**Product:** barrel plasma asher and etcher, reactor cabinet only. Generator, controller and pump stand apart.

**Who and why**
- Small chip and sensor lines that strip photoresist with oxygen, or etch films with CF4 and 4% oxygen, in batches.
- They need one middle-priced machine that runs without hand tuning.

**Load**
- 50 wafers of 200 mm or 100 of 150 mm, in 25-slot quartz boats, up to 5 kg.
- Loaded boats are at most 230 mm wide and high. A 200 mm boat is 180 mm long, a 150 mm boat 145 mm.

**Process**
- Base pressure below 0.1 mbar.
- First pump-down to 30 mbar in no less than 90 s, so that wafers and dust stay put.
- 1,000 W at 13.56 MHz, into a plasma of 1.5 to 12 ohm; matched within 10 s.
- Gas flow up to 0.8 slm.

**Connections**
- Pump: KF40 (ISO 2861). RF: type N, 50 ohm.
- Process gas at 1 bar and nitrogen at 4 to 5.5 bar, on 1/4 inch tube.
- Controller: two MIL-C-5015 shell 20 receptacles; 120 V AC, at most 1.5 A.
- No cooling water on site.

**Size**
- At most 900 mm wide, 1,250 mm deep and 650 mm high when shut, with everything that sticks out. At most 160 kg.

**Use and safety**
- The front opens at least 90 degrees.
- The operator can see the glow, but no harmful RF or ultraviolet gets out.
- Opening the front or a cover over live parts stops the RF; nothing restarts by itself.
- What surrounds the wafers comes out without tools for wiping.

**Making**
- 40 a year.
- The maker is a sheet-metal, machining and welding shop. There is no money for tooling made for this product, and machines are assembled by hand, one at a time.

# The design

### What the brief turns into

- **Length:** four 150 mm boats in a row need 4 × 145 = 580 mm; two 200 mm boats need 360 mm. The first case rules.
- **Vacuum:** every wall carries 0.1 MPa.
- **RF:** at 1,000 W, 1.5 ohm draws √(1,000/1.5) = 26 A. A shunt capacitor that matches 50 ohm must span about 420 pF (12 ohm) to 1,340 pF (1.5 ohm).

### Four choices that shape the machine

| Choice | Taken | Alternative | Why it loses |
|---|---|---|---|
| Where the glow burns | Between a live perforated tunnel and an earthed metal chamber | Quartz barrel with electrodes outside | A boat 230 square needs a bore of 325 mm. That is one large breakable piece, and CF4 etches it |
| Chamber form | Welded square box | Round tube | With 6 mm walls it would be some 20 kg lighter, but manifold, feet and thermostat want flat seats. The mass limit can afford the box |
| Closing the front | Floating plate, pressed on by the atmosphere | Plate fixed to the hinged door | The seal stands 0.83 mm proud, so 1 mm of hinge error would leave one edge open |
| Variable capacitors | Air capacitors of laser-cut blades | Bought vacuum capacitors | Smaller, but dear for a middle-priced machine. The price of ours is 70 blades stacked by hand |

### Tunnel and chamber

The tunnel is 292 mm square inside and 660 long. A boat has 31 mm free on each side, and 25 at the heads of the contact's screws. The tunnel stands on four ceramic feet of 40 mm, which set the gap to the chamber wall. Four side standoffs, 1 mm shorter, centre it loosely. It plugs into two sprung jaws at the rear, so it pulls out by hand.

The chamber is 375 × 375 × 762 mm inside. Its long walls are 15 mm thick. If the welded corners acted as hinges, the stress would be 0.75 × 0.1 × (375/15)² = 47 MPa. I allow 60 MPa, because welding softens 6061; 12 mm would give 73 MPa. Plates, flange and foot bars weigh about 58 kg.

### A front that seals itself

The O-ring lies on a square of 390 mm, so the atmosphere presses with 0.1 × 390² = 15 kN. The 3.53 mm cord sits in a groove 2.7 deep and is squeezed 23% before metal meets metal. The 20 mm plate floats 2 mm either way on four posts. Springs of 13 N each give the first contact, and three magnets hold the door shut.

The window is a quartz disc, 80 × 8 mm, over a 60 mm sight hole. A stainless screen with 4 mm holes holds the RF in, and a polycarbonate disc stops ultraviolet.

### Pumping gently

The chamber holds 107 litres. A bypass valve with a 4.5 mm orifice passes at most about 3.2 l/s of air, so reaching 30 mbar takes at least 107/3.2 × ln(1,013/30) = 118 s. A vacuum switch at 27 mbar then lets the KF40 gate valve open. Gas enters through four holes in the roof, all over the front half, and leaves at the rear.

### Matching without a hand on a knob

- **Load capacitor:** 23 rotor blades of 45 mm radius with gaps of 0.75 mm give about 1,500 pF. Two fixed capacitors add 200 pF.
- **Tune capacitor:** 11 blades of 49 mm radius with gaps of 3 mm give over 200 pF, in series with a coil of 1.14 µH. At 26 A and about 123 pF it sees 26 × 1.41 × 95 ohm = 3.5 kV peak.
- **Drive:** gear motors turn each rotor at 60 degrees a second, so a half turn takes 3 s. A PEEK coupling insulates the live tune rotor from its motor.
- **End plates:** glass-filled PPS, because they stand between rotor and stator and must lose little RF.

One fan at the rear draws air through slots over coil and capacitors. A baffle under the partition keeps much of the air from bypassing them.

### Cabinet and interlocks

A galvanised base with two saddles carries the chamber. An upright partition separates it from the electrics. Stop button, two door switches, chamber thermostat and the switches of lid, electrics side panel and matching cover lie in series with one contactor's coil. A reset button pulls it in and its own contact holds it, so it stays out after a trip.

### Pieces, materials, processes

At 40 a year, laser, brake, saw, lathe and mill do most of the work with standard tools.

| Pieces | Material | Process | What it asks of the shape |
|---|---|---|---|
| Chamber plates, flange | 6061 | Mill, TIG weld; seal face and groove cut afterwards | Flat plates; the long walls have bevelled edges |
| Tunnel | 5052, 1.5 mm | Punch, fold, weld | Two like halves |
| Cabinet panels, partition | 5052, 3 mm | Laser, brake; front, sides and lid painted | Folded flanges, but flat sides |
| Base, saddles | Galvanised steel, 2.5 mm | Laser, brake | Hat-section saddles |
| Door pan and cover | Steel, 2 and 1.5 mm | Laser, brake, paint | One box slips over the other |
| Door plate | 6061, 20 mm | Mill | Slots point at its middle, so it can grow |
| Capacitor blades | 5052, 1 mm | Laser, tumble | Flat, no bends |
| Capacitor shafts, slip rings | Brass, silvered | Turn, mill, braze | Rounds; a flat on the shaft keys the blades |
| Coil, straps | Copper, silvered | Bend; laser | Flat ends for screws |
| Feedthrough bushes | PTFE, ceramic | Turn | Face O-rings in the PTFE |
| Tunnel feet | Machinable ceramic | Turn | Plain pillars |

**Bought:** gate valve, bypass valve, flow controller (3 slm of oxygen; the model still has 1), gauge, fan, gear motors, 24 V supply, switches, seals, hinge, connectors and compression fittings.

### Order of assembly

1. Base, saddles, door stay and baffle.
2. Chamber: weld, machine, clean, leak-test, bolt down. Then feedthrough, tunnel, valves and gas train.
3. Partition, built up on the bench with matching network and electrics, then stood in.
4. Front panel and tie bars; then the dressed rear panel, hoses and RF jack.
5. Wiring; door, pinned to its stay; side panels and lid.

### Check against the brief

| Target | Verdict |
|---|---|
| Boats | Room met: 580 of 660 mm long, 230 in 292 mm; the floor's sag under 5 kg to be tested |
| 900 × 1,250 × 650 mm | Met with the door shut: 817 over the lid's screw heads, 1,092 from exhaust flange to handle, 567 high |
| 160 kg | About 135 kg, estimated; to be weighed |
| Below 0.1 mbar | To be tested; 0.04 mbar is the aim |
| 90 s to 30 mbar | At least 118 s by calculation; to be tested |
| 1.5 to 12 ohm | Met by calculation: the shunt spans about 350 to 1,600 pF between the limit switches, for 420 to 1,340 needed; the series arm needs about 123 to 142 pF of the tune capacitor's 25 to 240 |
| Matched in 10 s | To be tested; 2 to 4 s estimated |
| 0.8 slm | Met for oxygen; missed for CF4, of which a controller for 1 slm of oxygen passes only about 0.4 slm. One for 3 slm of oxygen must replace it: 3 × 0.4 = 1.2 slm |
| Connections | Sizes met: KF40 flange, type N jack, 1/4 inch unions, two shell 20 receptacles. Not shown for nitrogen at 5.5 bar: its valves and the gate valve's cylinder have no pressure rating in the model, and must be ordered with one |
| 1.5 A at 120 V | Met: 0.6 + 0.25 + 0.1 = 0.95 A |
| No cooling water | Air only; coil temperature to be tested |
| Opens 90 degrees | Met: 100 degrees |
| Glow in sight, RF and ultraviolet kept in | Met for the view, through the 60 mm window; leakage to be tested |
| Stops when opened, no restart | Met by the circuit for door, lid, electrics side panel and matching cover; missed for the gas-side panel, behind which the fan's mains tabs lie, and for the gauge's supply box, which have no switch. Both need one in the contactor's chain, and insulating covers on their mains parts, which stay live when the contactor drops out; the mains filter's tabs, behind the electrics side panel, need such covers too |
| Comes out without tools | Met: the tunnel unplugs |
| Middle price | Not costed; bought parts and shop hours must be added up before release |

**Weak spots I accept, save where a change or a trial is named**
- The springs press the seal with only 52 N over 1.54 m of cord before the vacuum takes over, so a dirty cord may not catch. This stays open: pump-down trials must settle how stiff the springs have to be, and the magnets must then be sized to hold against them.
- Pulling the door off its magnets takes about 80 N at the handle.
- At the lowest plasma resistance the coil runs hot and depends on the fan. The chamber's thermostat doesn't feel it, so an airflow switch where the air leaves the matching network must join the contactor's chain; a test of the coil's temperature with the air throttled must set its trip point.
- The fan guard is painted, which makes a poor RF joint with the panel. Its rim must stay bare.

The model that follows has none of these changes yet. I hold back its release until all of them are made.

design.py (build123d, millimetres) builds the pieces and their assembly, and ends with product, the parts list, where each made piece names the folder of its shop programs. Its other words: bodies: what moves as one, the first standing still; joins: how the copies of a body hold; joints: a tree, each at 0 in the pose drawn; after: joints that move first; holds_by: the pair that keeps a setting, or hand, or load; stops: copies that meet at the end of a range; followers: pushed along until they touch; springs: their two ends; order: each copy with the way it comes from, and how far; show: about six seconds of the product at work; pushed: stays until it is moved on; yearly: how many are made in a year; spec: the ratings, loads, sizes and flows of such a product; drives: what moves each axis; tools: tool points with their payload; harnesses: wires and cables with their ends, holds and runs, cut to length; tolerances: datums, sizes and fits that matter, by piece. Part 1 of 11:

FILE: design.py
"""Barrel plasma asher and etcher: the reactor cabinet, with a square aluminium chamber and automatic RF matching.

The rear panel's outer face is y = 0, the door is at +y, and x = 0 is the middle of the cabinet.
"""

import math
from functools import cache

from build123d import *
from build123d.topology import SkipClean


# Cabinet
WIDTH, TOP = 813, 567
FRONT = 930  # outer face of the front panel
OVERHANG = 16  # base, sides and lid stand proud of the rear panel
SKIN, SKIN_R = 3, 4  # aluminium panels and their inside bend radius
FLANGE, FLANGE_HOLE = 26, 17
FIT_GAP = 0.5  # each side, where one folded and painted piece slips over another
INSIDE = WIDTH / 2 - 2 * SKIN - FIT_GAP
CEILING = TOP - SKIN
SKIRT, SKIRT_SCREW_Z = 40, 543
SIDE_TOP = CEILING - SKIN_R
BASE_BOTTOM, DECK, BASE_T = 15, 37.5, 2.5
BASE_SCREW_Z = 23.5
SIDE_SCREWS_Y, SIDE_SCREWS_Z = (70, 330, 590, 850), (110, 300, 490)
FOOT_D, FOOT_X, FOOT_Y = 50, 350, (110, 855)
SADDLE_Y, SADDLE_L, SADDLE_H, SADDLE_TOP, SADDLE_W = (215, 750), 780, 50, 56, 100
SADDLE_SCREW_X, SADDLE_SCREW_Y = 370, 41
BED = DECK + SADDLE_H
BASE_VENT, VENT_SLOT, VENT_PITCH = (270, 490), (70, 5), (85, 14)
FILTER_FRAME, FILTER_FRAME_T, FILTER_MAT_T, FILTER_BAR, FILTER_SCREWS = (200, 290), 2, 8, 10, (186, 240)
TIE_X, TIE_Z, TIE_D, TIE_L, TIE_THREAD, TIE_DRILLED = (-195, -15.5), 522, 12, FRONT - 2 * SKIN, 10, 14
WALL_X, WALL_FROM = 132, 8  # partition between chamber and electrics
BAY = WALL_X + SKIN
WALL_TABS = ((138, 64), (305, 100), (510, 50))  # height and length of its front tabs
WALL_SCREWS_Z = (124, 152, 510)
LID_GASKET, LID_GAP, LID_GASKETS_Y = (10, 220, 3), 2, (172, 428, 770)  # on the partition's top flanges
LID_SCREWS_Y = (45, 300, 556, 655, 885)  # they draw the lid down on the gaskets and earth it
BAFFLE_T, BAFFLE_H, BAFFLE_FOOT, BAFFLE_HOLE, BAFFLE_SCREWS_Y = 2, 64, 22, 14, (120, 320, 645, 865)  # shuts the gap under the partition
BAFFLE_GROMMET_H, BAFFLE_NOTCH, FAN_CABLE_Y, PROBE_CABLE_Z = 15, 12, 70, 75
SADDLE_PLUG = (20, SADDLE_TOP - 2 * BASE_T + 1, SADDLE_H - BASE_T + 0.5)  # foam, in line with the baffle

# Chamber and tunnel
CX, CZ = -118, 305
BORE, DEPTH, PLATE, END_PLATE, MOUTH_T, FILLET = 375, 762, 15, 20, 19, 8
OUTER = BORE + 2 * PLATE
FACE = FRONT + 3
BACK_IN = FACE - DEPTH
BACK = BACK_IN - END_PLATE
SHELL_L = DEPTH - MOUTH_T
WELD_BEVEL, STUB_SEAT, STUB_SEAT_DEEP = 4, 40, 3
SHELL_Y = BACK_IN + SHELL_L / 2
ROOF = CZ + OUTER / 2
SEAL_SQUARE, SEAL_R, SEAL_CORD = 390, 10, 3.53
SEAL_STRAIGHT = SEAL_SQUARE / 2 - SEAL_R
GROOVE_W, GROOVE_DEEP, GROOVE_ANGLE, GROOVE_ENTRY = 6.2, 2.7, 60, 7  # a dovetail; its mouth of 3.1 keeps the cord in
LUG_L, LUG_W, LUG_SCREW_X, LUG_HOLE = 470, 30, 220, 7.5
FLOOR_PORT_Y = FACE - 88
SHELF_HOLES = ((74, 89), (-74, 89), (74, 0), (74, -101), (-74, -101))  # for the optional shelves
TUNNEL, TUNNEL_L, TUNNEL_T, TUNNEL_SETBACK = 292, 660, 1.5, 38
TUNNEL_Y, TUNNEL_SEAM = FACE - TUNNEL_SETBACK - TUNNEL_L / 2, TUNNEL / 4  # one seam lies so far above the middle, the other below
RIM, RIM_T, RIM_HOLE, RIM_PITCH = 308, 2, 2.5, 6.35
PERF_D, PERF_PITCH, PERF_ROW = 6, 9.5, 8.25
PERF_MARGIN = 6.5  # from a hole's middle to a bend or seam
STANDOFF_D, STANDOFF_X, STANDOFF_Y = 12.7, 133, 297
GAP = (BORE - TUNNEL) / 2 - TUNNEL_T
FEED_X, FEED_HOLE, FEED_ROD = CX + 140, 16, 8  # RF feedthrough
FEED_OUT_D, FEED_OUT_H, FEED_IN_D, FEED_IN_H, FEED_LAP = 36, 15, 26, 10, 3
FEED_COLLAR_D, FEED_COLLAR, FEED_SPANNER_HOLE, FEED_THREAD, FEED_SEAL = 36, 8, (4.2, 5), 23, 18
FEED_WASHER = (24, 8.4, 2)
DISC_SPRING, DISC_SPRING_H = (16, 8.2, 0.9), 1.05  # 1.25 high when free; the pair clamps with 800 N, 1.2 MPa on the PTFE, and follows its growth
FEED_SLEEVE_D, FEED_SLEEVE_L, FEED_BORE = FEED_HOLE - 0.2, END_PLATE + FEED_LAP - 0.5, FEED_ROD + 0.2
FEED_END = BACK - FEED_OUT_H - FEED_COLLAR
FEED_L = BACK_IN - FEED_END + 34
LINK_T, LINK_DROP, LINK_W, LINK_TONGUE = 2, 26, 24, 16  # the tunnel plugs into a knife contact on this link
JAW_T, JAW_R, JAW_FROM, JAW_HOLE, JAW_SCREW_PITCH, JAW_FINGERS, JAW_SLIT = 0.6, 2, 5, 5, 12, 3, 1
JAW_LEGS = ((12, 0), (7, 12), (10, -12), (6, 30))  # length and slope; the tab bends each finger 0.5, with 3 N, and the mouth catches it 2.4 to either side
TAB_W, TAB_TAIL, TAB_SCREWS_Y = 28, 8, [TUNNEL_Y - TUNNEL_L / 2 + y for y in (11, 27)]
SMALL_CORD, SMALL_GROOVE_W, SMALL_GROOVE_DEEP = 2.5, 3.3, 1.9
THERMOSTAT, THERMOSTAT_EAR, THERMOSTAT_TABS = (68, 740), 0.7, 12  # on the roof

HINGE_X, HINGE_L, LEAF_W, LEAF_T, KNUCKLE, KNUCKLE_L, HINGE_PIN = CX - 277, 440, 23, 2, 8, 20, 4
HINGE_Y = FRONT + KNUCKLE / 2
HINGE_SCREW_X, HINGE_STAGGER = 15, 5  # the two leaves' nuts pass each other
HINGE_NUTS_Z = {side: [z - side * HINGE_STAGGER for z in (-205, -180, -155, -65, 25, 115, 205)] for side in (-1, 1)}  # fixed and door leaf; closer at the stay
DOOR_W, DOOR_H, DOOR_T, DOOR_OPEN = 2 * (CX - HINGE_X - FIT_GAP), 489, 40, 100
DOOR_BACK = FRONT + KNUCKLE
DOOR_FRONT = DOOR_BACK + DOOR_T
PAN_T, PAN_DEEP, COVER_T, COVER_DEEP = 2, 34, 1.5, 36
COVER_W, COVER_H = (size + 2 * (FIT_GAP + COVER_T) for size in (DOOR_W, DOOR_H))
DOOR_PLATE, DOOR_PLATE_H, DOOR_PLATE_T, EAR_T, FLOAT = 415, 460, 20, 9, 2
POST_X, POST_Z, POST_D, POST_HOLE, POST_COLLAR, POST_THREAD = 170, 220, 8, 8.4, 10, 7.5
POST_SLIDE = 2.4  # the plate's slots point at its middle; 80 K move each by 0.5
POST_HEAD, POST_HEAD_H, POST_SLOT, POST_RELIEF = 17, 4, (1.6, 2), (3.8, 1.5)
SPRING_D, SPRING_WIRE, SPRING_COILS, SPRING_FREE, SPRING_L = 14, 1.2, 4, 20, 14  # each presses the plate on with 13 N
POST_STEP, POST_L = EAR_T + 2 * FLOAT, FLOAT + EAR_T + SPRING_L
PLATE_FRONT = FACE + DOOR_PLATE_T
SIGHT, PANE_D, PANE_T, SCREEN_T, PANE_SEAL = 60, 80, 8, 0.5, 66
SHIELD_D, SHIELD_T, SHIELD_SEAT, SHIELD_SEAT_DEEP = 66, 3, 67, 3.4  # the ultraviolet shield lies free, beyond the clamped stack
RING_D, RING_T, RING_CIRCLE, BEZEL_D, BEZEL_H = 110, 16, 96, 76, 27
CUSHION_T, CUSHION_SQUEEZE = 2, 0.4  # it also presses the screen's rim on the bare ring, which earths it
PANE_SHIM = (PANE_D, 74, 0.1)  # keeps the quartz off the metal when the vacuum draws it in
PANE_SEAT, PANE_SEAT_DEEP, RING_THREAD = PANE_D + 0.6, PANE_SHIM[2] + PANE_T + CUSHION_T - CUSHION_SQUEEZE + SCREEN_T, 12
HANDLE_X, HANDLE_SPAN, HANDLE_D, HANDLE_H, HANDLE_R = 118, 160, 12, 42, 18
HANDLE_BACKING, HANDLE_BACKING_T = (HANDLE_SPAN + 40, 40), 2.5
CATCH_X, STRIKE_T, STRIKE_PITCH = 147, 2, 80
MAGNET_X, MAGNET_PITCH = 144, 22  # three hold 115 N on the strike; springs and switches push back with 36
DOOR_SWITCH_Y, DOOR_SWITCH_Z, SWITCH_PRESSED = FRONT - 12, (385, 440), 1.8
PIN_WASHER = (12, 4.3, 1.6)
PIN_D, PIN_L = 7, DOOR_BACK - PIN_WASHER[2] - DOOR_SWITCH_Y + SWITCH_PRESSED
STAY_X, STAY_Y, STAY_Z = HINGE_X + 60, HINGE_Y + 17, 54  # 200 N on the handle of the open door pull the stay with 2.5 kN
STAY_R, STAY_SWEEP, STAY_LEAN, STAY_HEADING, STAY_W, STAY_T, STAY_HOOK = 118, 60, 6.5, -66, 20, 3, (24, 14)
STAY_SLOT_X, STAY_SLOT = -330.5, (31, 6)
STAY_STOP_X, STAY_STOP_L, STAY_STOP_LEG, STAY_STOP_T, STAY_STOP_SCREWS = -328, 90, 50, 6, (70, 26)
STAY_THROAT, STAY_FLARE, STAY_FLARE_DEEP = (26, 6, 2), 30, 4
DOOR_BOTTOM = CZ - DOOR_H / 2
STAY_BUSH_D, STAY_JOURNAL, STAY_BUSH_L, STAY_PLAY = 20, 13, DOOR_BOTTOM - STAY_Z, 0.2
STAY_BLOCK_T = 19
STAY_BLOCK = ((-54, 8), (0, STAY_BLOCK_T), (0, 100))
CONTROLS_X, METER_Z, LAMP_Z, LAMP_PITCH, RESET_Z, STOP_Z = 280, 465, 385, 40, 345, 290
RESET_D, RESET_TRAVEL, STOP_POLES = 16, 2.5, (-4, 4)

# Rear panel, as (x, z)
EXHAUST, EXHAUST_HOLE, COLLAR_SCREW_R = (CX, 155), 58, 38
GAS_PORT, TEST_PORT, PURGE_PORT = (CX, 536), (CX - 43, 405.5), (CX - 43, 354.5)
RETAINER_T, SMALL_RETAINER, LARGE_RETAINER = 2, (13.5, 16, 6.5), (16.5, 21, 8)  # radius, reach of the screw, tip radius
GAUGE, GAUGE_D, GAUGE_OUT, GAUGE_SCREW_R = (-317, 387), 76, 58, 43
GAUGE_CLAMP_D, GAUGE_CLAMP_T, GAUGE_SLIT, GAUGE_LUG, GAUGE_PINCH_R = 96, 10, 4, 10, 53
BLANK, BLANK_D, BLANK_PITCH, BLANK_T = (-254.5, 455.5), 28.5, 65, 5
FAN, FAN_OPENING, FAN_OPENING_R = (-262, 261), 107.5, 16
FAN_S, FAN_T, FAN_P, FAN_FLANGE, FAN_BORE, FAN_HUB = 120, 38, 105, 5, 115, 64
GUARD_T, GUARD_CELL, GUARD_PITCH = 0.8, 6.1, 7.1
PROBE, PROBE_TERMINALS_Z, PROBE_TIE_Z = (-347.5, 330), (309, 292), 277
PROBE_D, PROBE_L, PROBE_SLOPE, PROBE_KNEE, PROBE_BRACKET_T, PROBE_FLANGE = 7, 72, 36, 4, 1.5, 13.5
RATING, RATING_T = (-13, 541.5), 0.5
SPARE_HOLES = ((-359, 308), (-359, 288), (74, 262), (355.5, 78))
COUPLER, COUPLER_W, COUPLER_H, COUPLER_T, COUPLER_LINE = (233, 457), 51, 43, 22, 8.5
COUPLER_SCREW = (15.5, 16.5)
RF_JACK, MATCH_SCREWS = (230, 292), ((150.5, 323), (176, 323))
BOX, BOX_W, BOX_H, BOX_D, BOX_T, BOX_EAR = (149, 189), 123, 154, 45, 1.5, 18.5
BOX_SCREW_X, BOX_SCREW_Z = 55, 88.5
BOX_BOARD_SCREWS = ((187.5, 257), (140.5, 204), (94.5, 146), (187.5, 146))
BOX_PINS_Z, BOX_PINS_Y = (246.5, 236.5, 226.5, 216.5), -22
INLET_Y, INLET_Z, INLET_PINS = -22, 127.5, ((-7, -2), (7, -2), (0, 2))
BOX_GROMMETS = {"gauge": (106, 180), "link": (106, 160)}  # behind the box
RECEPTACLES, RECEPTACLE_P = ((330, 206), (330, 150)), 29.4  # MIL-C-5015 shell 20
RECEPTACLE_D, RECEPTACLE_BACK_D, RECEPTACLE_FLANGE_T = 31.75, 28.5, 3  # the tapped flange lies behind the panel
BOOT_L, BOOT_BODY, BOOT_TAIL, BOOT_T = 55, 25, 12, 1.25  # as shrunk
RECEPTACLE_KEYING = (0, 80)  # the inserts' turns against the key, so that the mains plug misses the signal pins
CORD_ELBOW, CORD_MOUNT, CORD_D, MOUNT_H = (328.5, 78), (268, 61), 5.5, 5
GLAND_R, GLAND_D, GLAND_BORE, GLAND_NUT_AF, GLAND_SEAL = 13, 12, 8, 13, (10, CORD_D, 8)  # its swept passage, and the insert that its cap nut squeezes on the jacket

# Pipework
KF_D, KF_RECESS, KF_RECESS_DEEP, KF_RIM, KF_TAPER, KF_WEB = 55, 41.2, 2.5, 3, 15, 3.9  # KF40, ISO 2861
KF_SCREW_X, KF_LUG = 40, 9
PIPE_D, PIPE_BORE, PIPE_L, PIPE_FLANGE_L, STUB_D, STUB_L = 38.1, 34.9, 134, 20, 44.5, 30
VALVE_T, VALVE_STROKE = 51, 45
VALVE_Y = BACK - STUB_L - KF_WEB - VALVE_T / 2
KF_JOINTS_Y = (VALVE_Y + (VALVE_T + KF_WEB) / 2, VALVE_Y - (VALVE_T + KF_WEB) / 2)
PIPE_END = KF_JOINTS_Y[1] - KF_WEB / 2 - PIPE_L
TUBE_D, TUBE_BORE, TUBE_IN, LINK_TUBE_L, ARM = 6.35, 4.55, 13, 46, 27  # 1/4 inch compression fittings
TUBE_GAP = LINK_TUBE_L - 2 * TUBE_IN
UNION_THREAD, UNION_PITCH, NUT_AF, NUT_L = 11.11, 1.27, 14.3, 12.5  # 7/16-20
PIPE_THREAD, PIPE_PITCH, PIPE_DRILL, PIPE_TAPPED, PIPE_IN = 9.728, 0.907, 8.8, 10, 6  # R1/8 taper studs with PTFE tape in Rp1/8, ISO 7; drawn parallel and screwed home
UNION_MOUTH = 29
TEE_Y = UNION_MOUTH + TUBE_GAP + ARM
GAUGE_WAY = Vector(GAUGE[0] - TEST_PORT[0], 0, GAUGE[1] - TEST_PORT[1])
TEE_PITCH = 2 * ARM + TUBE_GAP
GAUGE_TUBE_L = round(GAUGE_WAY.length - TEE_PITCH - 2 * (ARM - TUBE_IN))
ELBOW_H, CONNECTOR_H = 16.5, 28  # over the face that they are screwed into
BYPASS_Y, BYPASS_FROM, BYPASS_HOLE, BYPASS_PORT = 30, 17, 6.4, (CX + 168, 140)  # the slow-pump line round the gate valve
MANIFOLD_Y, MANIFOLD_L, MANIFOLD_W, MANIFOLD_H, ORIFICES_Y = 720, 340, 30, 12, (570, 670, 770, 870)
CHANNEL_L, CHANNEL_W, CHANNEL_DEEP, ORIFICE_D = 316, 12, 3, 2
GAS_X, GAS_Z, GAS_TOP = -352, DECK + 28.5, ROOF + MANIFOLD_H + ELBOW_H  # the gas train lies on the cool deck, behind the side panel
GAS_RISER_Y, GAS_TUBE_LEG, GAS_TUBE_R = 690, 50, 19
GAS_WAY = Vector(GAS_X - CX, GAS_RISER_Y - MANIFOLD_Y)
GAS_TUBE_REACH = GAS_WAY.length - ARM + TUBE_IN
MFC_L, GAS_VALVE_L, GAS_FILTER_L, GAS_AXIS, GAS_BRACKET_T = 124, 76, 76, 12.7, 2
MFC_Y, MFC_H = GAS_RISER_Y - GAS_TUBE_LEG + TUBE_IN - MFC_L / 2, 100
GAS_VALVE_Y = MFC_Y - (MFC_L + GAS_VALVE_L) / 2 - TUBE_GAP
GAS_FILTER_Y = GAS_VALVE_Y - (GAS_VALVE_L + GAS_FILTER_L) / 2 - TUBE_GAP
MFC_HOLES, GAS_VALVE_HOLES = ((34.5, 9), (-34.5, -9)), ((9, 8), (-9, -8))
PILOT, PILOT_T, PILOT_HOLES = (-250, 265), 18, ((-17.5, 9), (17.5, 9))
PURGE, PURGE_L, PURGE_W, PURGE_FOOT, PURGE_HOLES, NEEDLE_L, TEE_H = (-68, 265), 30, 25, 3, ((0, -19), (0, 19)), 28, 9
VALVE_SPACER = (8, 3.2, 15)  # ceramic; it holds pilot and purge valve off the hot wall, in the fan's draught

# Matching network
MATCH_Z, MATCH_W, MATCH_H, MATCH_T, MATCH_FRONT = 320, 396, 140, 2, 258
MATCH_FLANGE, MATCH_HOLE, MATCH_LID_SCREWS = 22, 14, (-140, 0, 140)
MATCH_VENT_PITCH, COIL_VENTS, CAP_VENTS, OUTLET_VENTS, OUTLETS = 8, 12, 3, 13, ((70, 175), (70, 465))  # the cover's slots blow on the coil at over 1 m/s
CAP_Z, CAP_Y, CAP_H = (215, 445), 112, 72  # load and tune capacitor: axes, rear face, height over the partition
CAP_W, CAP_PLATE_T, CAP_ROD_X, CAP_ROD_Y, CAP_SCREW_X = 110, 8, 45, -36, 30
CAP_ROD_HOLE, CAP_THREAD, BUSH_D, SLIP_RING_D = 5.2, 11, 10, 16
BUSH_SEAT = BUSH_D - 0.04
BLADES, BLADE_PITCH, ROTOR_R = (23, 11), (3.5, 8), (45, 49)  # rotor blades of the load and tune capacitor: gaps of 0.75 for 0.6 kV, and of 3 for 4.5 kV
BLADE_T, SHAFT_D, SHAFT_FLAT, JOURNAL = 1, 8, 3.2, 6
THRUST_WASHER, THRUST_COLLAR = (14, JOURNAL + 0.2, 1), (12, JOURNAL, 8)  # they bear the wiper's 33 N, with 0.4 MPa
SHAFT_STEP = CAP_PLATE_T + THRUST_WASHER[2] + THRUST_COLLAR[2]
ROTOR_SPACER, STATOR_SPACER, SPACER_L = (12, SHAFT_D + 0.2), (9, CAP_ROD_HOLE), [pitch - BLADE_T for pitch in BLADE_PITCH]  # faced to suit the blades' sheet
ROTOR_TO, CAP_FRONT, STATOR_ROD_L = 103, 117, 145
ROTOR_FROM = [ROTOR_TO - BLADE_T - (count - 1) * pitch for count, pitch in zip(BLADES, BLADE_PITCH)]
OLDHAM_FROM, OLDHAM_D, OLDHAM_L, OLDHAM_HUB, OLDHAM_TONGUE = 166.5, 20, 23, 7, (5, 3.5)
SHAFT_END, SHAFT_KEYED, MOTOR_FACE = 136, 7, 204  # the live shaft ends 10 inside the shield, and 30 from the Oldham coupling
COUPLING_D, COUPLING_PIN, COUPLING_BORE, COUPLING_GRIP, COUPLING_HOLE = 16, (SHAFT_D - 0.04, 8), 11, 10, 24
COUPLING_FROM, SHAFT_SCREW = SHAFT_END - COUPLING_GRIP, COUPLING_GRIP - SHAFT_KEYED / 2
COUPLING_L = OLDHAM_FROM + OLDHAM_HUB - COUPLING_FROM
CAM_R, CAM_NOSE, CAM_NOSE_R, CAM_T, CAM_SCREW = 13, 16.2, 6, 8, 3.5
WIPER_T, WIPER_W, WIPER_REACH, WIPER_R, WIPER_SCREW_X = 0.4, 20, 80, 30, 25
FINGERS, FINGER_TIP, FINGER_ROOT, FINGER_SLIT, FINGER_BENT, FINGER_ROOM = 12, 6, 20, 0.8, 0.3, 1  # mill-hardened strip; each presses with 2.7 N, and carries 1 to 2.5 A
SHAFT_FROM, SHAFT_SHOULDER, SHAFT_THREAD, JOURNAL_FIT, JOURNAL_FLAT = -1, CAP_FRONT - WIPER_T + FINGER_BENT, 11, JOURNAL - 0.04, 2.5
POST_H, EARTH_POST_D, STRAP_T, STRAP_W = 40, 14, 2, 20
COIL_D, COIL_WIRE, COIL_TURNS, COIL_PITCH, COIL_LEAD, COIL_FLAT = 68, 6, 5, 13.8, 30, 2.4
COIL_LUG, COIL_TIP = 19, 7  # the flattened length, and how far it runs past the hole
COIL_Y = FEED_END + 17
COIL_END_Y = COIL_Y + COIL_PITCH * COIL_TURNS
KNOB_H, KNOB_Y = 22, CAP_Y - 18  # fixed capacitors
BUS_LEGS_Z = (CAP_Z[0] + CAP_ROD_X, CAP_Z[1] - CAP_ROD_X)
INPUT_ROD_FROM, DETECTOR_Y, DETECTOR_S, DETECTOR_P = 14, 55, 64, 54
INPUT_ROD_D, INPUT_SOCKET, INPUT_SEAT = 8, (5, 3, 10), 5.1
TOROID, TOROID_LEADS, DETECTOR_TAP = (22, 12, 7), ((-2.1, -13.5), (2.1, -13.5)), (0, 18)
DUCT_W, DUCT_DEEP, DUCT_FROM, DUCT_BRIM, DUCT_SCREW, DUCT_WALL_SCREW = 80, 55, FEED_X - 35, 19, 11, 22
CLOSER_W, CLOSER_FOOT, CLOSER_LIP, CLOSER_HOLE = WALL_X - CX - OUTER / 2 - LID_GAP, 28, 16, 20  # the duct's fourth side, between chamber and partition
DUCT_GASKET = (LID_GASKET[0], DUCT_W + 2 * DUCT_BRIM, LID_GASKET[2])

# Electrics on the partition, as (y, z)
BOARD_T, BOARD_HOLE = 1.6, 3.2
SERVO_BOARD, SERVO_BOARD_SIZE = (480, 330), (110, 170)
SERVO_BOARD_SCREWS = [(s * 50, y) for y in (-80, 20, 80) for s in (-1, 1)]  # the middle pair bears the push on the plugs
SOCKETS_Y = {"valves": 450, "flow": 478, "panel": 508, "controller": 480}  # on the board's upper edge, the last on its lower
SOCKETS_Z = {"load": 290, "link": 310, "detector": 330, "tune": 370}  # on its rear edge
SUPPLY, SUPPLY_EARTH = (724, 410), Vector(41, -14.25, 17)  # the middle one of its five terminals
RAIL, RAIL_L, BREAKER_X, CONTACTOR_X, BREAKER_H, CONTACTOR_H, POLE_PITCH = (700, 250), 200, 66, -52, 85, 58, 9
TERMINALS, TERMINAL_W, TERMINAL_H, TERMINAL_X, TERMINAL_PITCH, CLAMP_H = 10, 5.2, 47.7, 38, 5.5, 24  # in bridged pairs: L, N, PE, 0 V, 24 V
MAINS_FILTER, MAINS_FILTER_CAN, MAINS_FILTER_P, MAINS_FILTER_EAR, FILTER_TABS, FILTER_TABS_H = (590, 140), (43.5, 35, 29), 54, 0.8, 16, 19
EARTH_STUDS, LUG_T = ((535, 175), (560, 175)), 1  # the supply's earth has the first to itself; the second feeds the rail
WALL_GROMMETS = {"flow": (SOCKETS_Y["flow"], 540), "thermostat": (THERMOSTAT[1], 544), "gas": (506, 540)}
WALL_BUSHES, BUSH_HOLE = {"link bush": (288, SOCKETS_Z["link"]), "detector in": (288, SOCKETS_Z["detector"]), "detector out": (68, RF_JACK[1])}, 9
VALVE_GROMMET, VALVE_GROMMET_HOLE = (SOCKETS_Y["valves"], 540), 16
GROMMET_HOLE, GAUGE_SOCKET, GUARD_RIB = 12, (0, 22, -23), 1.6
CLIP_W, CLIP_T, CLIP_REACH, SIGNAL_D, CONTROL_D = 10, 0.8, 9, 5, 6  # clips on the screens of cables of these diameters
LID_SWITCH_Y, LID_PAD_D, LID_PAD_H = 600, 10, 5
SWITCH_T, SWITCH_PLUNGER_X, SWITCH_FREE, SWITCH_TRAVEL = 10.3, 6.3, 10.75, 2.2
SWITCH_HOLES = ((-11.1, 5.15), (11.1, -5.15))
SWITCH_SETTING, NUT_PLATE, NUT_PLATE_T = 3, (32, 20), 6  # the interlock switches are set along slots
SWITCH_BRACKET_W, SWITCH_BRACKET_H, SWITCH_FOOT, SWITCH_FOOT_SCREWS, SIDE_SWITCH_Y = 22, 24, 34, (15, 27), 845
MATCH_TAB = (24, 37)  # on the cover, over its switch

# Thermostat and 24 V supply, as sold
BIMETAL_THERMOSTAT_CAP = 17  # cap's brim
BIMETAL_THERMOSTAT_CAP_H = 4.5  # top of the cap's collar
BIMETAL_THERMOSTAT_BODY = 15  # body diameter
BIMETAL_THERMOSTAT_BODY_H = 11  # top of the body
BIMETAL_THERMOSTAT_TOP = 20  # top of the tabs
BIMETAL_THERMOSTAT_TAB = 6.3  # tab width
BIMETAL_THERMOSTAT_TAB_T = 0.8  # tab thickness
BIMETAL_THERMOSTAT_PITCH = 24  # between the screws
BIMETAL_THERMOSTAT_HOLE = 3.4  # screw hole
BIMETAL_THERMOSTAT_LONG = 32  # length over the bracket
POWER_SUPPLY_ENCLOSED_L = 99  # length
POWER_SUPPLY_ENCLOSED_W = 82  # width
POWER_SUPPLY_ENCLOSED_H = 30  # height
POWER_SUPPLY_ENCLOSED_HOLES = [[-37.0, -31.0], [-37.0, 31.0], [37.0, -31.0], [37.0, 31.0]]  # threaded holes in the base, x and y
POWER_SUPPLY_ENCLOSED_THREAD = 3  # their thread
POWER_SUPPLY_ENCLOSED_SCREW_IN = 2  # how deep a screw may enter the base
POWER_SUPPLY_ENCLOSED_ENDS = 5  # screw terminals
POWER_SUPPLY_ENCLOSED_PITCH = 9.5  # terminals, centre to centre
POWER_SUPPLY_ENCLOSED_STEP = 17  # length of the terminals' end
POWER_SUPPLY_ENCLOSED_VENTS = [8, 8]  # ventilation holes along and across
POWER_SUPPLY_ENCLOSED_VENT_X = -8.5  # middle of the ventilation holes
POWER_SUPPLY_ENCLOSED_FAN = []  # fan diameter; none if it cools by itself

# The nets on the boards' sockets, pin by pin
DRIVE_PINS = "{0}_A {0}_B {0}_LESS {0}_DOWN {0}_MORE {0}_UP"
DETECTOR_PINS = "LOAD_HIGH LOAD_LOW REF TUNE_HIGH TUNE_LOW"
CONTROLLER_PINS = "+24V PUMP_ON GAS_ON PURGE_ON PERMIT_A PERMIT_B FLOW_SET FLOW PRESSURE AGND"
VALVE_PINS = "VACUUM PUMP VACUUM GAS +24V PURGE +24V VACUUM +24V BYPASS"
FLOW_PINS = "FLOW +15V AGND -15V AGND FLOW_SET"
PANEL_PINS = "+24V GND VACUUM GND VACUUM GAS - PRESSURE AGND"
GAUGE_PINS = "+15V AGND -15V PRESSURE"

# Fasteners
CLEAR = {3: 3.4, 4: 4.5, 5: 5.5, 8: 9}
PAN_HEAD = {3: (5.6, 2.4), 4: (8, 3.1), 5: (9.5, 3.7)}
BUTTON_HEAD = {3: (5.7, 1.65), 4: (7.6, 2.2), 5: (9.5, 2.75)}
CAP_HEAD = {3: (5.5, 2.5), 4: (7, 3), 5: (8.5, 4), 6: (10, 5)}
HEXAGON_HEAD = {5: (8, 3.5), 8: (13, 5.3)}
COUNTERSUNK_HEAD = {3: 6.72}
NUT, THIN_NUT = {3: (5.5, 2.4), 4: (7, 3.2), 5: (8, 4.7), 8: (13, 6.8)}, {8: (13, 4)}
WASHER = {3: (7, 3.2, 0.5), 4: (8, 4.3, 0.5), 5: (15, 5.3, 2), 8: (16, 8.4, 1.6)}
SPRING_WASHER = {3: (6.2, 3.1, 0.8), 4: (7.6, 4.1, 0.9)}  # DIN 127 B, pressed flat
CLINCH = {3: (4.2, 6.3, 1.5), 4: (5.4, 7.9, 2), 5: (6.4, 8.7, 2), 6: (8.7, 11, 4)}  # shank, body, height
STANDOFF_SHANK, STANDOFF_L = 4.2, 10  # clinch standoff M3
PITCH = {3: 0.5, 4: 0.7, 5: 0.8, 6: 1, 8: 1.25}
TAP_DRILL = {3: 2.5, 4: 3.3, 5: 4.2, 6: 5, 8: 6.8}
TAP_DEEP, RUN_OUT, DRILL_POINT = {3: 9, 4: 9, 5: 10.5, 8: 18}, 2, 0.3  # a blind thread's depth, the drill's way beyond it, its point in diameters

X, Y, Z = Vector(1, 0, 0), Vector(0, 1, 0), Vector(0, 0, 1)
UP = (Align.CENTER, Align.CENTER, Align.MIN)
DOWN = (Align.CENTER, Align.CENTER, Align.MAX)
BOTH = (-1, 1)
UNDERSIDE = Rot(180, 0, 0)


def toward(point, way, across=None):
    """The place at point whose z runs along way, and whose x along across."""
    return Location(Plane(point, x_dir=across or (Y if abs(way.X) > 0.9 else X), z_dir=way))


def on_rear(spot, y=0, across=X):
    """On the rear panel, or in line with it, looking out."""
    return toward((spot[0], y, spot[1]), -Y, across)


def on_front(x, z, y=FRONT):
    return toward((x, y, z), Y, -X)


def on_wall(y, z, h=0, across=Y):
    """In the electrics bay, h over the partition."""
    return toward((BAY + h, y, z), X, across)


def on_wall_back(y, z, across=Y):
    """On the side of the partition that faces the chamber."""
    return toward((WALL_X, y, z), -X, across)


def inside_rear(x, z, across=X):
    return toward((x, SKIN, z), Y, across)


def numbered(name, *places):
    return {f"{name} {k + 1}": place for k, place in enumerate(places)}


def behind(places, grip):
    """The places of the nuts for these screws."""
    return [place * Pos(0, 0, -grip) * Rot(180, 0, 0) for place in places]


def spread(places, points):
    return [place * Pos(*point) for place in places for point in points]


def corners(a, b, z=0):
    return [(i * a / 2, j * b / 2, z) for i in BOTH for j in BOTH]


def switch_at(tip, way, side):
    """A microswitch whose free plunger ends over tip and points along way; it lies on the face that looks to side."""
    return toward(tip, side, way.cross(side)) * Pos(-SWITCH_PLUNGER_X, -SWITCH_FREE, 0)


# The places of all copies, by piece.
AT = {}

AT["Base"] = [toward((0, (FRONT - SKIN - OVERHANG) / 2, DECK), -Z)]
AT["Foot"] = [toward((s * FOOT_X, y, DECK - BASE_T), -Z) for s in BOTH for y in FOOT_Y]
AT["Foot nut"] = behind(AT["Foot"], BASE_T)
AT["Air filter"] = [Pos(*BASE_VENT, DECK)]
AT["Filter standoff"] = spread(AT["Air filter"], corners(*FILTER_SCREWS, -BASE_T))
AT["Filter frame"] = spread(AT["Air filter"], [(0, 0, STANDOFF_L - BASE_T)])
AT["Filter screw"] = spread(AT["Filter frame"], corners(*FILTER_SCREWS, FILTER_FRAME_T))
AT["Saddle"] = [Pos(0, y, DECK) for y in SADDLE_Y]
AT["Saddle screw"] = spread(AT["Saddle"], corners(2 * SADDLE_SCREW_X, 2 * SADDLE_SCREW_Y, BASE_T))
AT["Rear panel"] = [toward((0, 0, (DECK + CEILING) / 2), Y)]
AT["Rear panel screw"] = [Pos(x, FLANGE_HOLE, DECK + SKIN) for x in (-360, -200, 60, 260)]
AT["Deck nut"] = behind(AT["Saddle screw"], 2 * BASE_T) + behind(AT["Rear panel screw"], SKIN + BASE_T)
AT["Front panel"] = [toward((0, FRONT, (DECK + CEILING) / 2), -Y)]
AT["Front panel screw"] = [on_front(x, BASE_SCREW_Z) for x in (-380, 200, 380)]
AT["Side panel"] = [toward((x, (FRONT - OVERHANG) / 2, (BASE_BOTTOM + SIDE_TOP) / 2), X) for x in (INSIDE, -INSIDE - SKIN)]
SIDE_LOW, SIDE_REAR, SIDE_FRONT = ([toward((s * (INSIDE + SKIN), y, z), X * s) for s in BOTH for y in ys for z in zs] for ys, zs in (
    (SIDE_SCREWS_Y, [BASE_SCREW_Z]), ([FLANGE_HOLE], SIDE_SCREWS_Z), ([FRONT - FLANGE_HOLE], SIDE_SCREWS_Z)))
AT["Side screw"] = SIDE_LOW + SIDE_REAR + SIDE_FRONT
AT["Base nut"] = behind(SIDE_LOW + AT["Front panel screw"], SKIN + BASE_T)
AT["Rear panel nut"] = behind(SIDE_REAR, 2 * SKIN)
AT["Front panel nut"] = behind(SIDE_FRONT, 2 * SKIN)
AT["Top cover"] = [toward((0, (FRONT - OVERHANG) / 2, TOP), -Z)]
AT["Top cover screw"] = [toward((s * WIDTH / 2, y, SKIRT_SCREW_Z), X * s) for s in (1, -1) for y in SIDE_SCREWS_Y]
AT["Side panel nut"] = behind(AT["Top cover screw"], 2 * SKIN + FIT_GAP)
AT["Tie bar"] = [toward((x, SKIN, TIE_Z), Y) for x in TIE_X]
AT["Rear tie screw"] = [on_rear((x, TIE_Z)) for x in TIE_X]
AT["Front tie screw"] = [on_front(x, TIE_Z) for x in TIE_X]
AT["Partition"] = [toward((WALL_X, WALL_FROM, BED), X)]
AT["Partition foot screw"] = [Pos(WALL_X + FLANGE_HOLE, y, BED + SKIN) for y in SADDLE_Y]
AT["Partition foot nut"] = behind(AT["Partition foot screw"], SKIN + BASE_T)
AT["Partition front screw"] = [on_front(CATCH_X, z) for z in WALL_SCREWS_Z]
AT["Air baffle"] = [toward((WALL_X - FIT_GAP - BAFFLE_T, 0, DECK), X)]
AT["Baffle screw"] = [AT["Air baffle"][0] * toward((y, BAFFLE_T, BAFFLE_HOLE), Y) for y in BAFFLE_SCREWS_Y]
AT["Base nut"] += behind(AT["Baffle screw"], BAFFLE_T + BASE_T)
AT["Baffle grommet"] = spread(AT["Air baffle"], [(FAN_CABLE_Y, BAFFLE_GROMMET_H, BAFFLE_T)])
AT["Saddle plug"] = [toward((WALL_X, y, BED - BASE_T), -Z) for y in SADDLE_Y]
AT["Lid gasket"] = [Pos(WALL_X + FLANGE_HOLE, y, CEILING - LID_GAP) for y in LID_GASKETS_Y]
AT["Lid screw"] = [Pos(WALL_X + FLANGE_HOLE, y, TOP) for y in LID_SCREWS_Y]
AT["Lid standoff"] = spread(AT["Lid screw"], [(0, 0, -2 * SKIN - LID_GAP)])
AT["Lid switch pad"] = [Pos(BAY + LID_PAD_D / 2 + 1, LID_SWITCH_Y, CEILING)]

AT["Chamber floor"] = [toward((CX, SHELL_Y, CZ - BORE / 2), -Z)]
AT["Chamber roof"] = [Pos(CX, SHELL_Y, CZ + BORE / 2)]
AT["Chamber side"] = [toward((CX + s * BORE / 2, SHELL_Y, CZ), X * s, Z) for s in BOTH]
AT["Chamber rear wall"] = [on_rear((CX, CZ), BACK_IN)]
AT["Chamber flange"] = AT["Door seal"] = [on_front(CX, CZ, FACE)]
AT["Chamber foot bar"] = [Pos(CX, y, BED) for y in SADDLE_Y]
AT["Chamber screw"] = spread(AT["Chamber foot bar"], [(s * LUG_SCREW_X, 0, PLATE) for s in BOTH])
AT["Chamber nut"] = behind(AT["Chamber screw"], PLATE + BASE_T)
ORIFICES = [Pos(CX, y, ROOF) for y in ORIFICES_Y]
SHELF_THREADS = [on_front(CX + x, CZ + z, BACK_IN) for x, z in SHELF_HOLES]
AT["Exhaust stub"] = [on_rear(EXHAUST, BACK)]
AT["Gas manifold"] = [Pos(CX, MANIFOLD_Y, ROOF)]
AT["Floor plug"] = AT["Floor plug seal"] = [toward((CX, FLOOR_PORT_Y, CZ - OUTER / 2), -Z)]
AT["Thermostat"] = AT["Thermostat cap"] = AT["Thermostat bracket"] = AT["Thermostat tabs"] = [toward((*THERMOSTAT, ROOF), Z, Y)]
AT["Thermostat screw"] = spread(AT["Thermostat"], [(s * BIMETAL_THERMOSTAT_PITCH / 2, 0, THERMOSTAT_EAR) for s in BOTH])
AT["Outer feedthrough bush"] = [on_rear((FEED_X, CZ), BACK)]
AT["Inner feedthrough bush"] = [on_front(FEED_X, CZ, BACK_IN)]
AT["Feedthrough rod"] = [on_front(FEED_X, CZ, FEED_END)]
FEED_SPANNER = toward((0, FEED_COLLAR_D / 2, FEED_COLLAR / 2), Y)
AT["Feedthrough seal"] = [on_rear((FEED_X, CZ), BACK), on_front(FEED_X, CZ, BACK - FEED_OUT_H)]
AT["Feedthrough washer"] = spread(AT["Inner feedthrough bush"], [(0, 0, FEED_IN_H)])
FEED_SPRINGS_Y = BACK_IN + FEED_IN_H + FEED_WASHER[2] + DISC_SPRING_H
AT["Feedthrough disc spring"] = [on_rear((FEED_X, CZ), FEED_SPRINGS_Y), on_front(FEED_X, CZ, FEED_SPRINGS_Y)]
LINK_FROM = FEED_SPRINGS_Y + DISC_SPRING_H + NUT[8][1]
AT["Tunnel link"] = [Pos(FEED_X, LINK_FROM, CZ)]
AT["Tunnel link washer"] = [on_front(FEED_X, CZ, LINK_FROM + LINK_T)]
AT["Contact jaw"] = [toward((CX + (TUNNEL - LINK_T + s * LINK_T) / 2, LINK_FROM + JAW_FROM, CZ - LINK_DROP), X * s) for s in BOTH]
AT["Jaw screw"] = spread(AT["Contact jaw"][:1], [(JAW_HOLE, s * JAW_SCREW_PITCH / 2, JAW_T) for s in BOTH])
AT["Jaw spring washer"] = behind(AT["Jaw screw"], LINK_T + 2 * JAW_T)
AT["Jaw nut"] = spread(AT["Jaw spring washer"], [(0, 0, SPRING_WASHER[3][2])])
AT["Feedthrough nut"] = [on_front(FEED_X, CZ, LINK_FROM + y) for y in (-NUT[8][1], LINK_T + WASHER[8][2])]  # the first sets the springs, the second locks the link on it
AT["Tunnel wall"] = [Pos(CX, TUNNEL_Y, CZ) * Rot(0, 180 * k, 0) for k in range(2)]  # upper and lower half
TUNNEL_SIDES = [AT["Tunnel wall"][0] * Rot(0, 90 * k, 0) * Pos(0, 0, TUNNEL / 2) for k in range(4)]  # top, +x, bottom, -x
AT["Tunnel rim"] = [toward((CX, TUNNEL_Y + s * (TUNNEL_L / 2 - RIM_T), CZ), Y * s) for s in BOTH]
AT["Tunnel foot"] = spread(TUNNEL_SIDES[2:3], corners(2 * STANDOFF_X, 2 * STANDOFF_Y, TUNNEL_T))
AT["Tunnel side standoff"] = spread(TUNNEL_SIDES[1::2], [(0, s * STANDOFF_Y, TUNNEL_T) for s in BOTH])
AT["Tunnel screw"] = behind(AT["Tunnel foot"] + AT["Tunnel side standoff"], TUNNEL_T)
AT["Contact tab"] = [toward((CX + TUNNEL / 2, LINK_FROM + LINK_TONGUE, CZ - LINK_DROP), -X)]
AT["Tab spring washer"] = [toward((CX + TUNNEL / 2 - LINK_T, y, CZ - LINK_DROP), -X) for y in TAB_SCREWS_Y]
AT["Tunnel link screw"] = spread(AT["Tab spring washer"], [(0, 0, SPRING_WASHER[4][2])])
AT["Tunnel link nut"] = behind(AT["Tab spring washer"], LINK_T + TUNNEL_T)

AT["Hinge fixed leaf"] = AT["Hinge door leaf"] = [Pos(HINGE_X, HINGE_Y, CZ)]
AT["Hinge frame screw"] = [on_rear((HINGE_X + HINGE_SCREW_X, CZ + z), FRONT - SKIN) for z in HINGE_NUTS_Z[-1]]
AT["Hinge door screw"] = [on_front(HINGE_X + HINGE_SCREW_X, CZ + z, DOOR_BACK + PAN_T) for z in HINGE_NUTS_Z[1][3:]]
AT["Hinge block screw"] = [on_front(HINGE_X + HINGE_SCREW_X, CZ + z, DOOR_BACK + PAN_T + STAY_BLOCK_T) for z in HINGE_NUTS_Z[1][:3]]
AT["Door pan"] = [on_front(CX, CZ, DOOR_BACK)]
AT["Door cover"] = [on_rear((CX, CZ - FIT_GAP), DOOR_FRONT)]  # it hangs on the pan's upper flange
AT["Door cover screw"] = [toward((CX + x, DOOR_BACK + 20, CZ + DOOR_H / 2 + COVER_T), Z) for x in (-100, 100)] + [
    toward((CX + s * COVER_W / 2, DOOR_BACK + 20, CZ + z), X * s) for s in BOTH for z in (-220, -20, 180)]
AT["Door cover nut"] = behind(AT["Door cover screw"][:2], COVER_T + PAN_T) + behind(AT["Door cover screw"][2:], COVER_T + FIT_GAP + PAN_T)
AT["Door plate"] = [on_front(CX, CZ, FACE)]
AT["Door post washer"] = spread(AT["Door pan"], corners(2 * POST_X, 2 * POST_Z, PAN_T))
AT["Door post nut"] = behind(AT["Door post washer"], PAN_T)
AT["Door post"] = spread(AT["Door post washer"], [(0, 0, WASHER[5][2])])
AT["Door spring"] = spread(AT["Door plate"], corners(2 * POST_X, 2 * POST_Z, DOOR_PLATE_T))
AT["Window seal"] = [on_rear((CX, CZ), PLATE_FRONT)]
AT["Window shim"] = AT["Window ring"] = [on_front(CX, CZ, PLATE_FRONT)]
AT["Window"] = spread(AT["Window shim"], [(0, 0, PANE_SHIM[2])])
AT["Window shield"] = spread(AT["Window ring"], [(0, 0, PANE_SEAT_DEEP)])
AT["Window screen"] = spread(AT["Window shield"], [(0, 0, -SCREEN_T)])
AT["Window cushion"] = spread(AT["Window screen"], [(0, 0, -CUSHION_T)])
AT["Window screw"] = [AT["Window ring"][0] * Rot(0, 0, 45 + 90 * k) * Pos(RING_CIRCLE / 2, 0, RING_T) for k in range(4)]
AT["Door handle"] = [toward((HANDLE_X, DOOR_FRONT, CZ), Y, Z)]
AT["Handle backing"] = behind(AT["Door handle"], COVER_T)
AT["Handle screw"] = spread(AT["Handle backing"], [(s * HANDLE_SPAN / 2, 0, HANDLE_BACKING_T) for s in BOTH])
AT["Door magnet"] = [on_rear((MAGNET_X, CZ + k * MAGNET_PITCH), DOOR_BACK) for k in (-1, 0, 1)]
AT["Door magnet screw"] = behind(AT["Door magnet"], PAN_T)
AT["Strike plate"] = [on_front(CATCH_X, CZ)]
AT["Strike screw"] = spread(AT["Strike plate"], [(0, s * STRIKE_PITCH / 2, STRIKE_T) for s in BOTH])
PIN_SEATS = [on_rear((BAY + SWITCH_T / 2, z), DOOR_BACK) for z in DOOR_SWITCH_Z]
AT["Interlock pin washer"] = PIN_SEATS + behind(PIN_SEATS, PAN_T)
AT["Interlock pin"] = spread(PIN_SEATS, [(0, 0, PIN_WASHER[2])])
AT["Interlock pin screw"] = behind(PIN_SEATS, PAN_T + PIN_WASHER[2])
AT["Door stay"] = [Pos(STAY_X, STAY_Y, STAY_Z) * Rot(0, 0, STAY_HEADING)]
AT["Stay bush"] = [toward((STAY_X, STAY_Y, DOOR_BOTTOM), -Z)]
AT["Stay washer"] = spread(AT["Stay bush"], [(0, 0, STAY_BUSH_L)])
AT["Stay screw"] = spread(AT["Stay washer"], [(0, 0, WASHER[8][2])])
AT["Stay block"] = [Pos(STAY_X, DOOR_BACK + PAN_T, DOOR_BOTTOM + PAN_T)]
AT["Stay block screw"] = [on_rear((STAY_X + x, DOOR_BOTTOM + z), DOOR_BACK) for x, z in ((-22, 12.5), (-4, 90))]
AT["Stay stop"] = [toward((STAY_STOP_X, FRONT - SKIN, DECK), Z, -X)]
AT["Stay stop screw"] = spread(spread(AT["Stay stop"], [(0, (STAY_STOP_LEG + STAY_STOP_T) / 2, STAY_STOP_T)]), corners(*STAY_STOP_SCREWS))
AT["Deck nut"] += behind(AT["Stay stop screw"], STAY_STOP_T + BASE_T)
STAY_MOUTH = [on_front(STAY_STOP_X, STAY_Z + STAY_T / 2, FRONT - SKIN)]

AT["Gate valve body"] = AT["Gate valve gate"] = [toward((EXHAUST[0], VALVE_Y, EXHAUST[1]), Y, -X)]
AT["Centring ring"] = AT["Centring ring seal"] = [on_rear(EXHAUST, y) for y in KF_JOINTS_Y]
AT["KF clamp lower half"], AT["KF clamp upper half"] = ([on_rear(EXHAUST, y, X * s) for y in KF_JOINTS_Y] for s in BOTH)
AT["KF clamp screw"] = [place * toward((s * KF_SCREW_X, KF_LUG, 0), Y) for place in AT["KF clamp upper half"] for s in BOTH]
AT["Exhaust pipe"] = [on_front(*EXHAUST, PIPE_END + PIPE_FLANGE_L)]
AT["Exhaust flange"] = [on_front(*EXHAUST, PIPE_END), on_rear(EXHAUST, PIPE_END + PIPE_L)]
AT["Collar half"] = [on_rear(EXHAUST, 2 * SKIN), on_rear(EXHAUST, 3 * SKIN, -X)]
COLLAR_SCREWS = ((-COLLAR_SCREW_R, 0, 0), (COLLAR_SCREW_R, 0, 0), (0, COLLAR_SCREW_R - 2.5, 0))
AT["Collar screw"] = spread([on_rear(EXHAUST)], COLLAR_SCREWS)
AT["Collar nut"] = behind(AT["Collar screw"][:2], 3 * SKIN) + behind(AT["Collar screw"][2:], 2 * SKIN)
PORTS = [on_rear(GAS_PORT, across=-X), on_rear(TEST_PORT, across=-Z), on_rear(PURGE_PORT, across=-Z)]
AT["Small retainer"], AT["Large retainer"] = PORTS[:1], PORTS[1:]
AT["Retainer screw"] = spread(PORTS[:1], [(SMALL_RETAINER[1], 0, RETAINER_T)]) + spread(PORTS[1:], [(LARGE_RETAINER[1], 0, RETAINER_T)])
AT["Bulkhead union"] = PORTS
AT["Union lock nut"] = behind(PORTS, SKIN)
AT["Tube nut"] = behind(PORTS, UNION_MOUTH - NUT_L) + spread(PORTS[::2], [(0, 0, 7.5)])
AT["Test port cap"] = spread(PORTS[1:2], [(0, 0, 7.5)])
AT["Union stub"] = [on_front(*TEST_PORT, UNION_MOUTH - TUBE_IN)]
TEST_TEE = on_rear(TEST_PORT, TEE_Y, GAUGE_WAY)  # gauge, switch and their tees hang on the rear panel; only hoses join it to the chamber
AT["Gauge tee"] = [TEST_TEE, TEST_TEE * toward((TEE_PITCH, 0, 0), -Y)]
AT["Gauge tube"] = [TEST_TEE * toward((TEE_PITCH + ARM - TUBE_IN, 0, 0), X)]
AT["Gauge elbow"] = [on_rear(GAUGE, TEE_Y, -GAUGE_WAY)]
AT["Vacuum switch"] = [TEST_TEE * toward((TUBE_IN - ARM, 0, 0), -X)]
AT["Pressure gauge"] = AT["Pressure gauge cap"] = AT["Pressure gauge terminals"] = [on_rear(GAUGE)]
AT["Gauge screw"] = spread(AT["Pressure gauge"], [(0, GAUGE_SCREW_R, 0)])
AT["Gauge clamp"] = [on_front(*GAUGE, SKIN)]
AT["Gauge clamp screw"] = [AT["Gauge clamp"][0] * toward((GAUGE_PINCH_R, GAUGE_LUG, GAUGE_CLAMP_T / 2), Y)]

AT["Valve spacer"] = spread([on_rear(PILOT, BACK)], PILOT_HOLES) + spread([on_rear(PURGE, BACK)], PURGE_HOLES)
AT["Pilot valve"], AT["Purge valve"] = ([on_rear(spot, BACK - VALVE_SPACER[2])] for spot in (PILOT, PURGE))
AT["Pilot valve screw"] = spread(AT["Pilot valve"], [(x, y, PILOT_T) for x, y in PILOT_HOLES])
AT["Purge valve screw"] = spread(AT["Purge valve"], [(x, y, PURGE_FOOT) for x, y in PURGE_HOLES])
PURGE_IN, PURGE_OUT = (AT["Purge valve"][0] * toward((s * PURGE_L / 2, 0, PURGE_W / 2), X * s) for s in BOTH)
AT["Needle valve"] = [PURGE_IN]
AT["Purge tee"] = spread(AT["Needle valve"], [(0, 0, NEEDLE_L + TEE_H)])
WALL_PORTS = [on_rear(TEST_PORT, BACK, Z), on_rear(PURGE_PORT, BACK), on_rear(BYPASS_PORT, BACK)]
AT["Port elbow"] = spread([*WALL_PORTS[:2], PURGE_OUT], [(0, 0, ELBOW_H)])
AT["Bypass connector"] = WALL_PORTS[2:]
BYPASS_STUB = toward((EXHAUST[0] + BYPASS_FROM, BYPASS_Y, EXHAUST[1]), X)
AT["Bypass valve"] = [Pos(BYPASS_STUB.position + Vector(LINK_TUBE_L - TUBE_IN + GAS_VALVE_L / 2, 0, -GAS_AXIS))]
AT["Gas elbow"] = [toward((CX, MANIFOLD_Y, GAS_TOP), Z, GAS_WAY)]
AT["Gas tube"] = [Pos(GAS_X, GAS_RISER_Y, GAS_Z)]
AT["Flow controller"] = [toward((GAS_X - GAS_AXIS, MFC_Y, GAS_Z), X)]
AT["Gas valve"] = [toward((GAS_X - GAS_AXIS, GAS_VALVE_Y, GAS_Z), X)]
AT["Gas filter"] = [on_front(GAS_X, GAS_Z, GAS_FILTER_Y)]
AT["Gas bracket"] = [Pos(GAS_X - GAS_AXIS, MFC_Y - 50, DECK)]
AT["Gas bracket screw"] = spread(AT["Gas bracket"], [(-15, s * 85, GAS_BRACKET_T) for s in BOTH])
AT["Base nut"] += behind(AT["Gas bracket screw"], GAS_BRACKET_T + BASE_T)
AT["Gas unit screw"] = behind(spread(AT["Flow controller"], MFC_HOLES) + spread(AT["Gas valve"], GAS_VALVE_HOLES), GAS_BRACKET_T)
AT["Link tube"] = [TEST_TEE * toward((ARM - TUBE_IN, 0, 0), X), BYPASS_STUB] + [
    on_front(GAS_X, GAS_Z, y - TUBE_IN) for y in (GAS_VALVE_Y + GAS_VALVE_L / 2, GAS_FILTER_Y + GAS_FILTER_L / 2)]

AT["Fan guard"] = [on_front(*FAN, SKIN)]
AT["Fan frame"] = AT["Fan rotor"] = [on_front(*FAN, SKIN + GUARD_T)]
AT["Fan screw"] = spread([on_rear(FAN)], corners(FAN_P, FAN_P))
AT["Fan lock washer"] = behind(AT["Fan screw"], SKIN + GUARD_T + FAN_FLANGE)  # its teeth cut the paint and earth the frame
AT["Fan nut"] = spread(AT["Fan lock washer"], [(0, 0, WASHER[4][2])])
AT["Inner fan guard"] = spread(AT["Fan frame"], [(0, 0, FAN_T)])
AT["Inner guard screw"] = spread(AT["Inner fan guard"], corners(FAN_P, FAN_P, GUARD_RIB))
AT["Inner guard nut"] = behind(AT["Inner guard screw"], GUARD_RIB + FAN_FLANGE)
AT["Blanking plate"] = [on_front(*BLANK, SKIN)]
AT["Blanking screw"] = spread([on_rear(BLANK)], [(0, s * BLANK_PITCH / 2, 0) for s in BOTH])
AT["Rating plate"] = [on_rear(RATING)]
AT["Probe bracket"] = [on_rear(PROBE)]
AT["Probe bracket screw"] = [on_rear(PROBE, -PROBE_BRACKET_T)]
AT["Probe terminal"] = [on_rear((PROBE[0], z), -PROBE_BRACKET_T) for z in PROBE_TERMINALS_Z]
AT["Temperature probe"] = [on_rear((PROBE[0] - 6 + PROBE_D / 2, PROBE_TIE_Z), PROBE_D / 2 - PROBE_FLANGE)]
AT["Probe tie"] = [AT["Temperature probe"][0] * toward((0, 1, 0), Y)]
AT["Probe band"] = [AT["Temperature probe"][0] * Pos(0, -PROBE_KNEE) * Rot(0, 0, -PROBE_SLOPE) * toward((PROBE_L - 36, 0, 0), X, -Z)]
AT["Directional coupler"] = [on_rear(COUPLER)]
AT["Coupler screw"] = spread(AT["Directional coupler"], [(s * COUPLER_SCREW[0], -s * COUPLER_SCREW[1], COUPLER_T) for s in BOTH])
AT["RF jack washer"] = [on_rear(RF_JACK)]
AT["RF jack"] = AT["RF jack insulator"] = AT["RF jack contact"] = [on_rear(RF_JACK, -1)]
AT["RF jack nut"] = behind(AT["RF jack washer"], SKIN + MATCH_T)
AT["Match panel screw"] = [on_rear(spot) for spot in MATCH_SCREWS]
AT["Match panel nut"] = behind(AT["Match panel screw"], SKIN + MATCH_T) + behind(AT["Coupler screw"], COUPLER_T + SKIN + MATCH_T)
AT["Receptacle shell"] = [on_rear(spot) for spot in RECEPTACLES]
AT["Receptacle insert"] = [place * Rot(0, 0, keyed) for place, keyed in zip(AT["Receptacle shell"], RECEPTACLE_KEYING)]
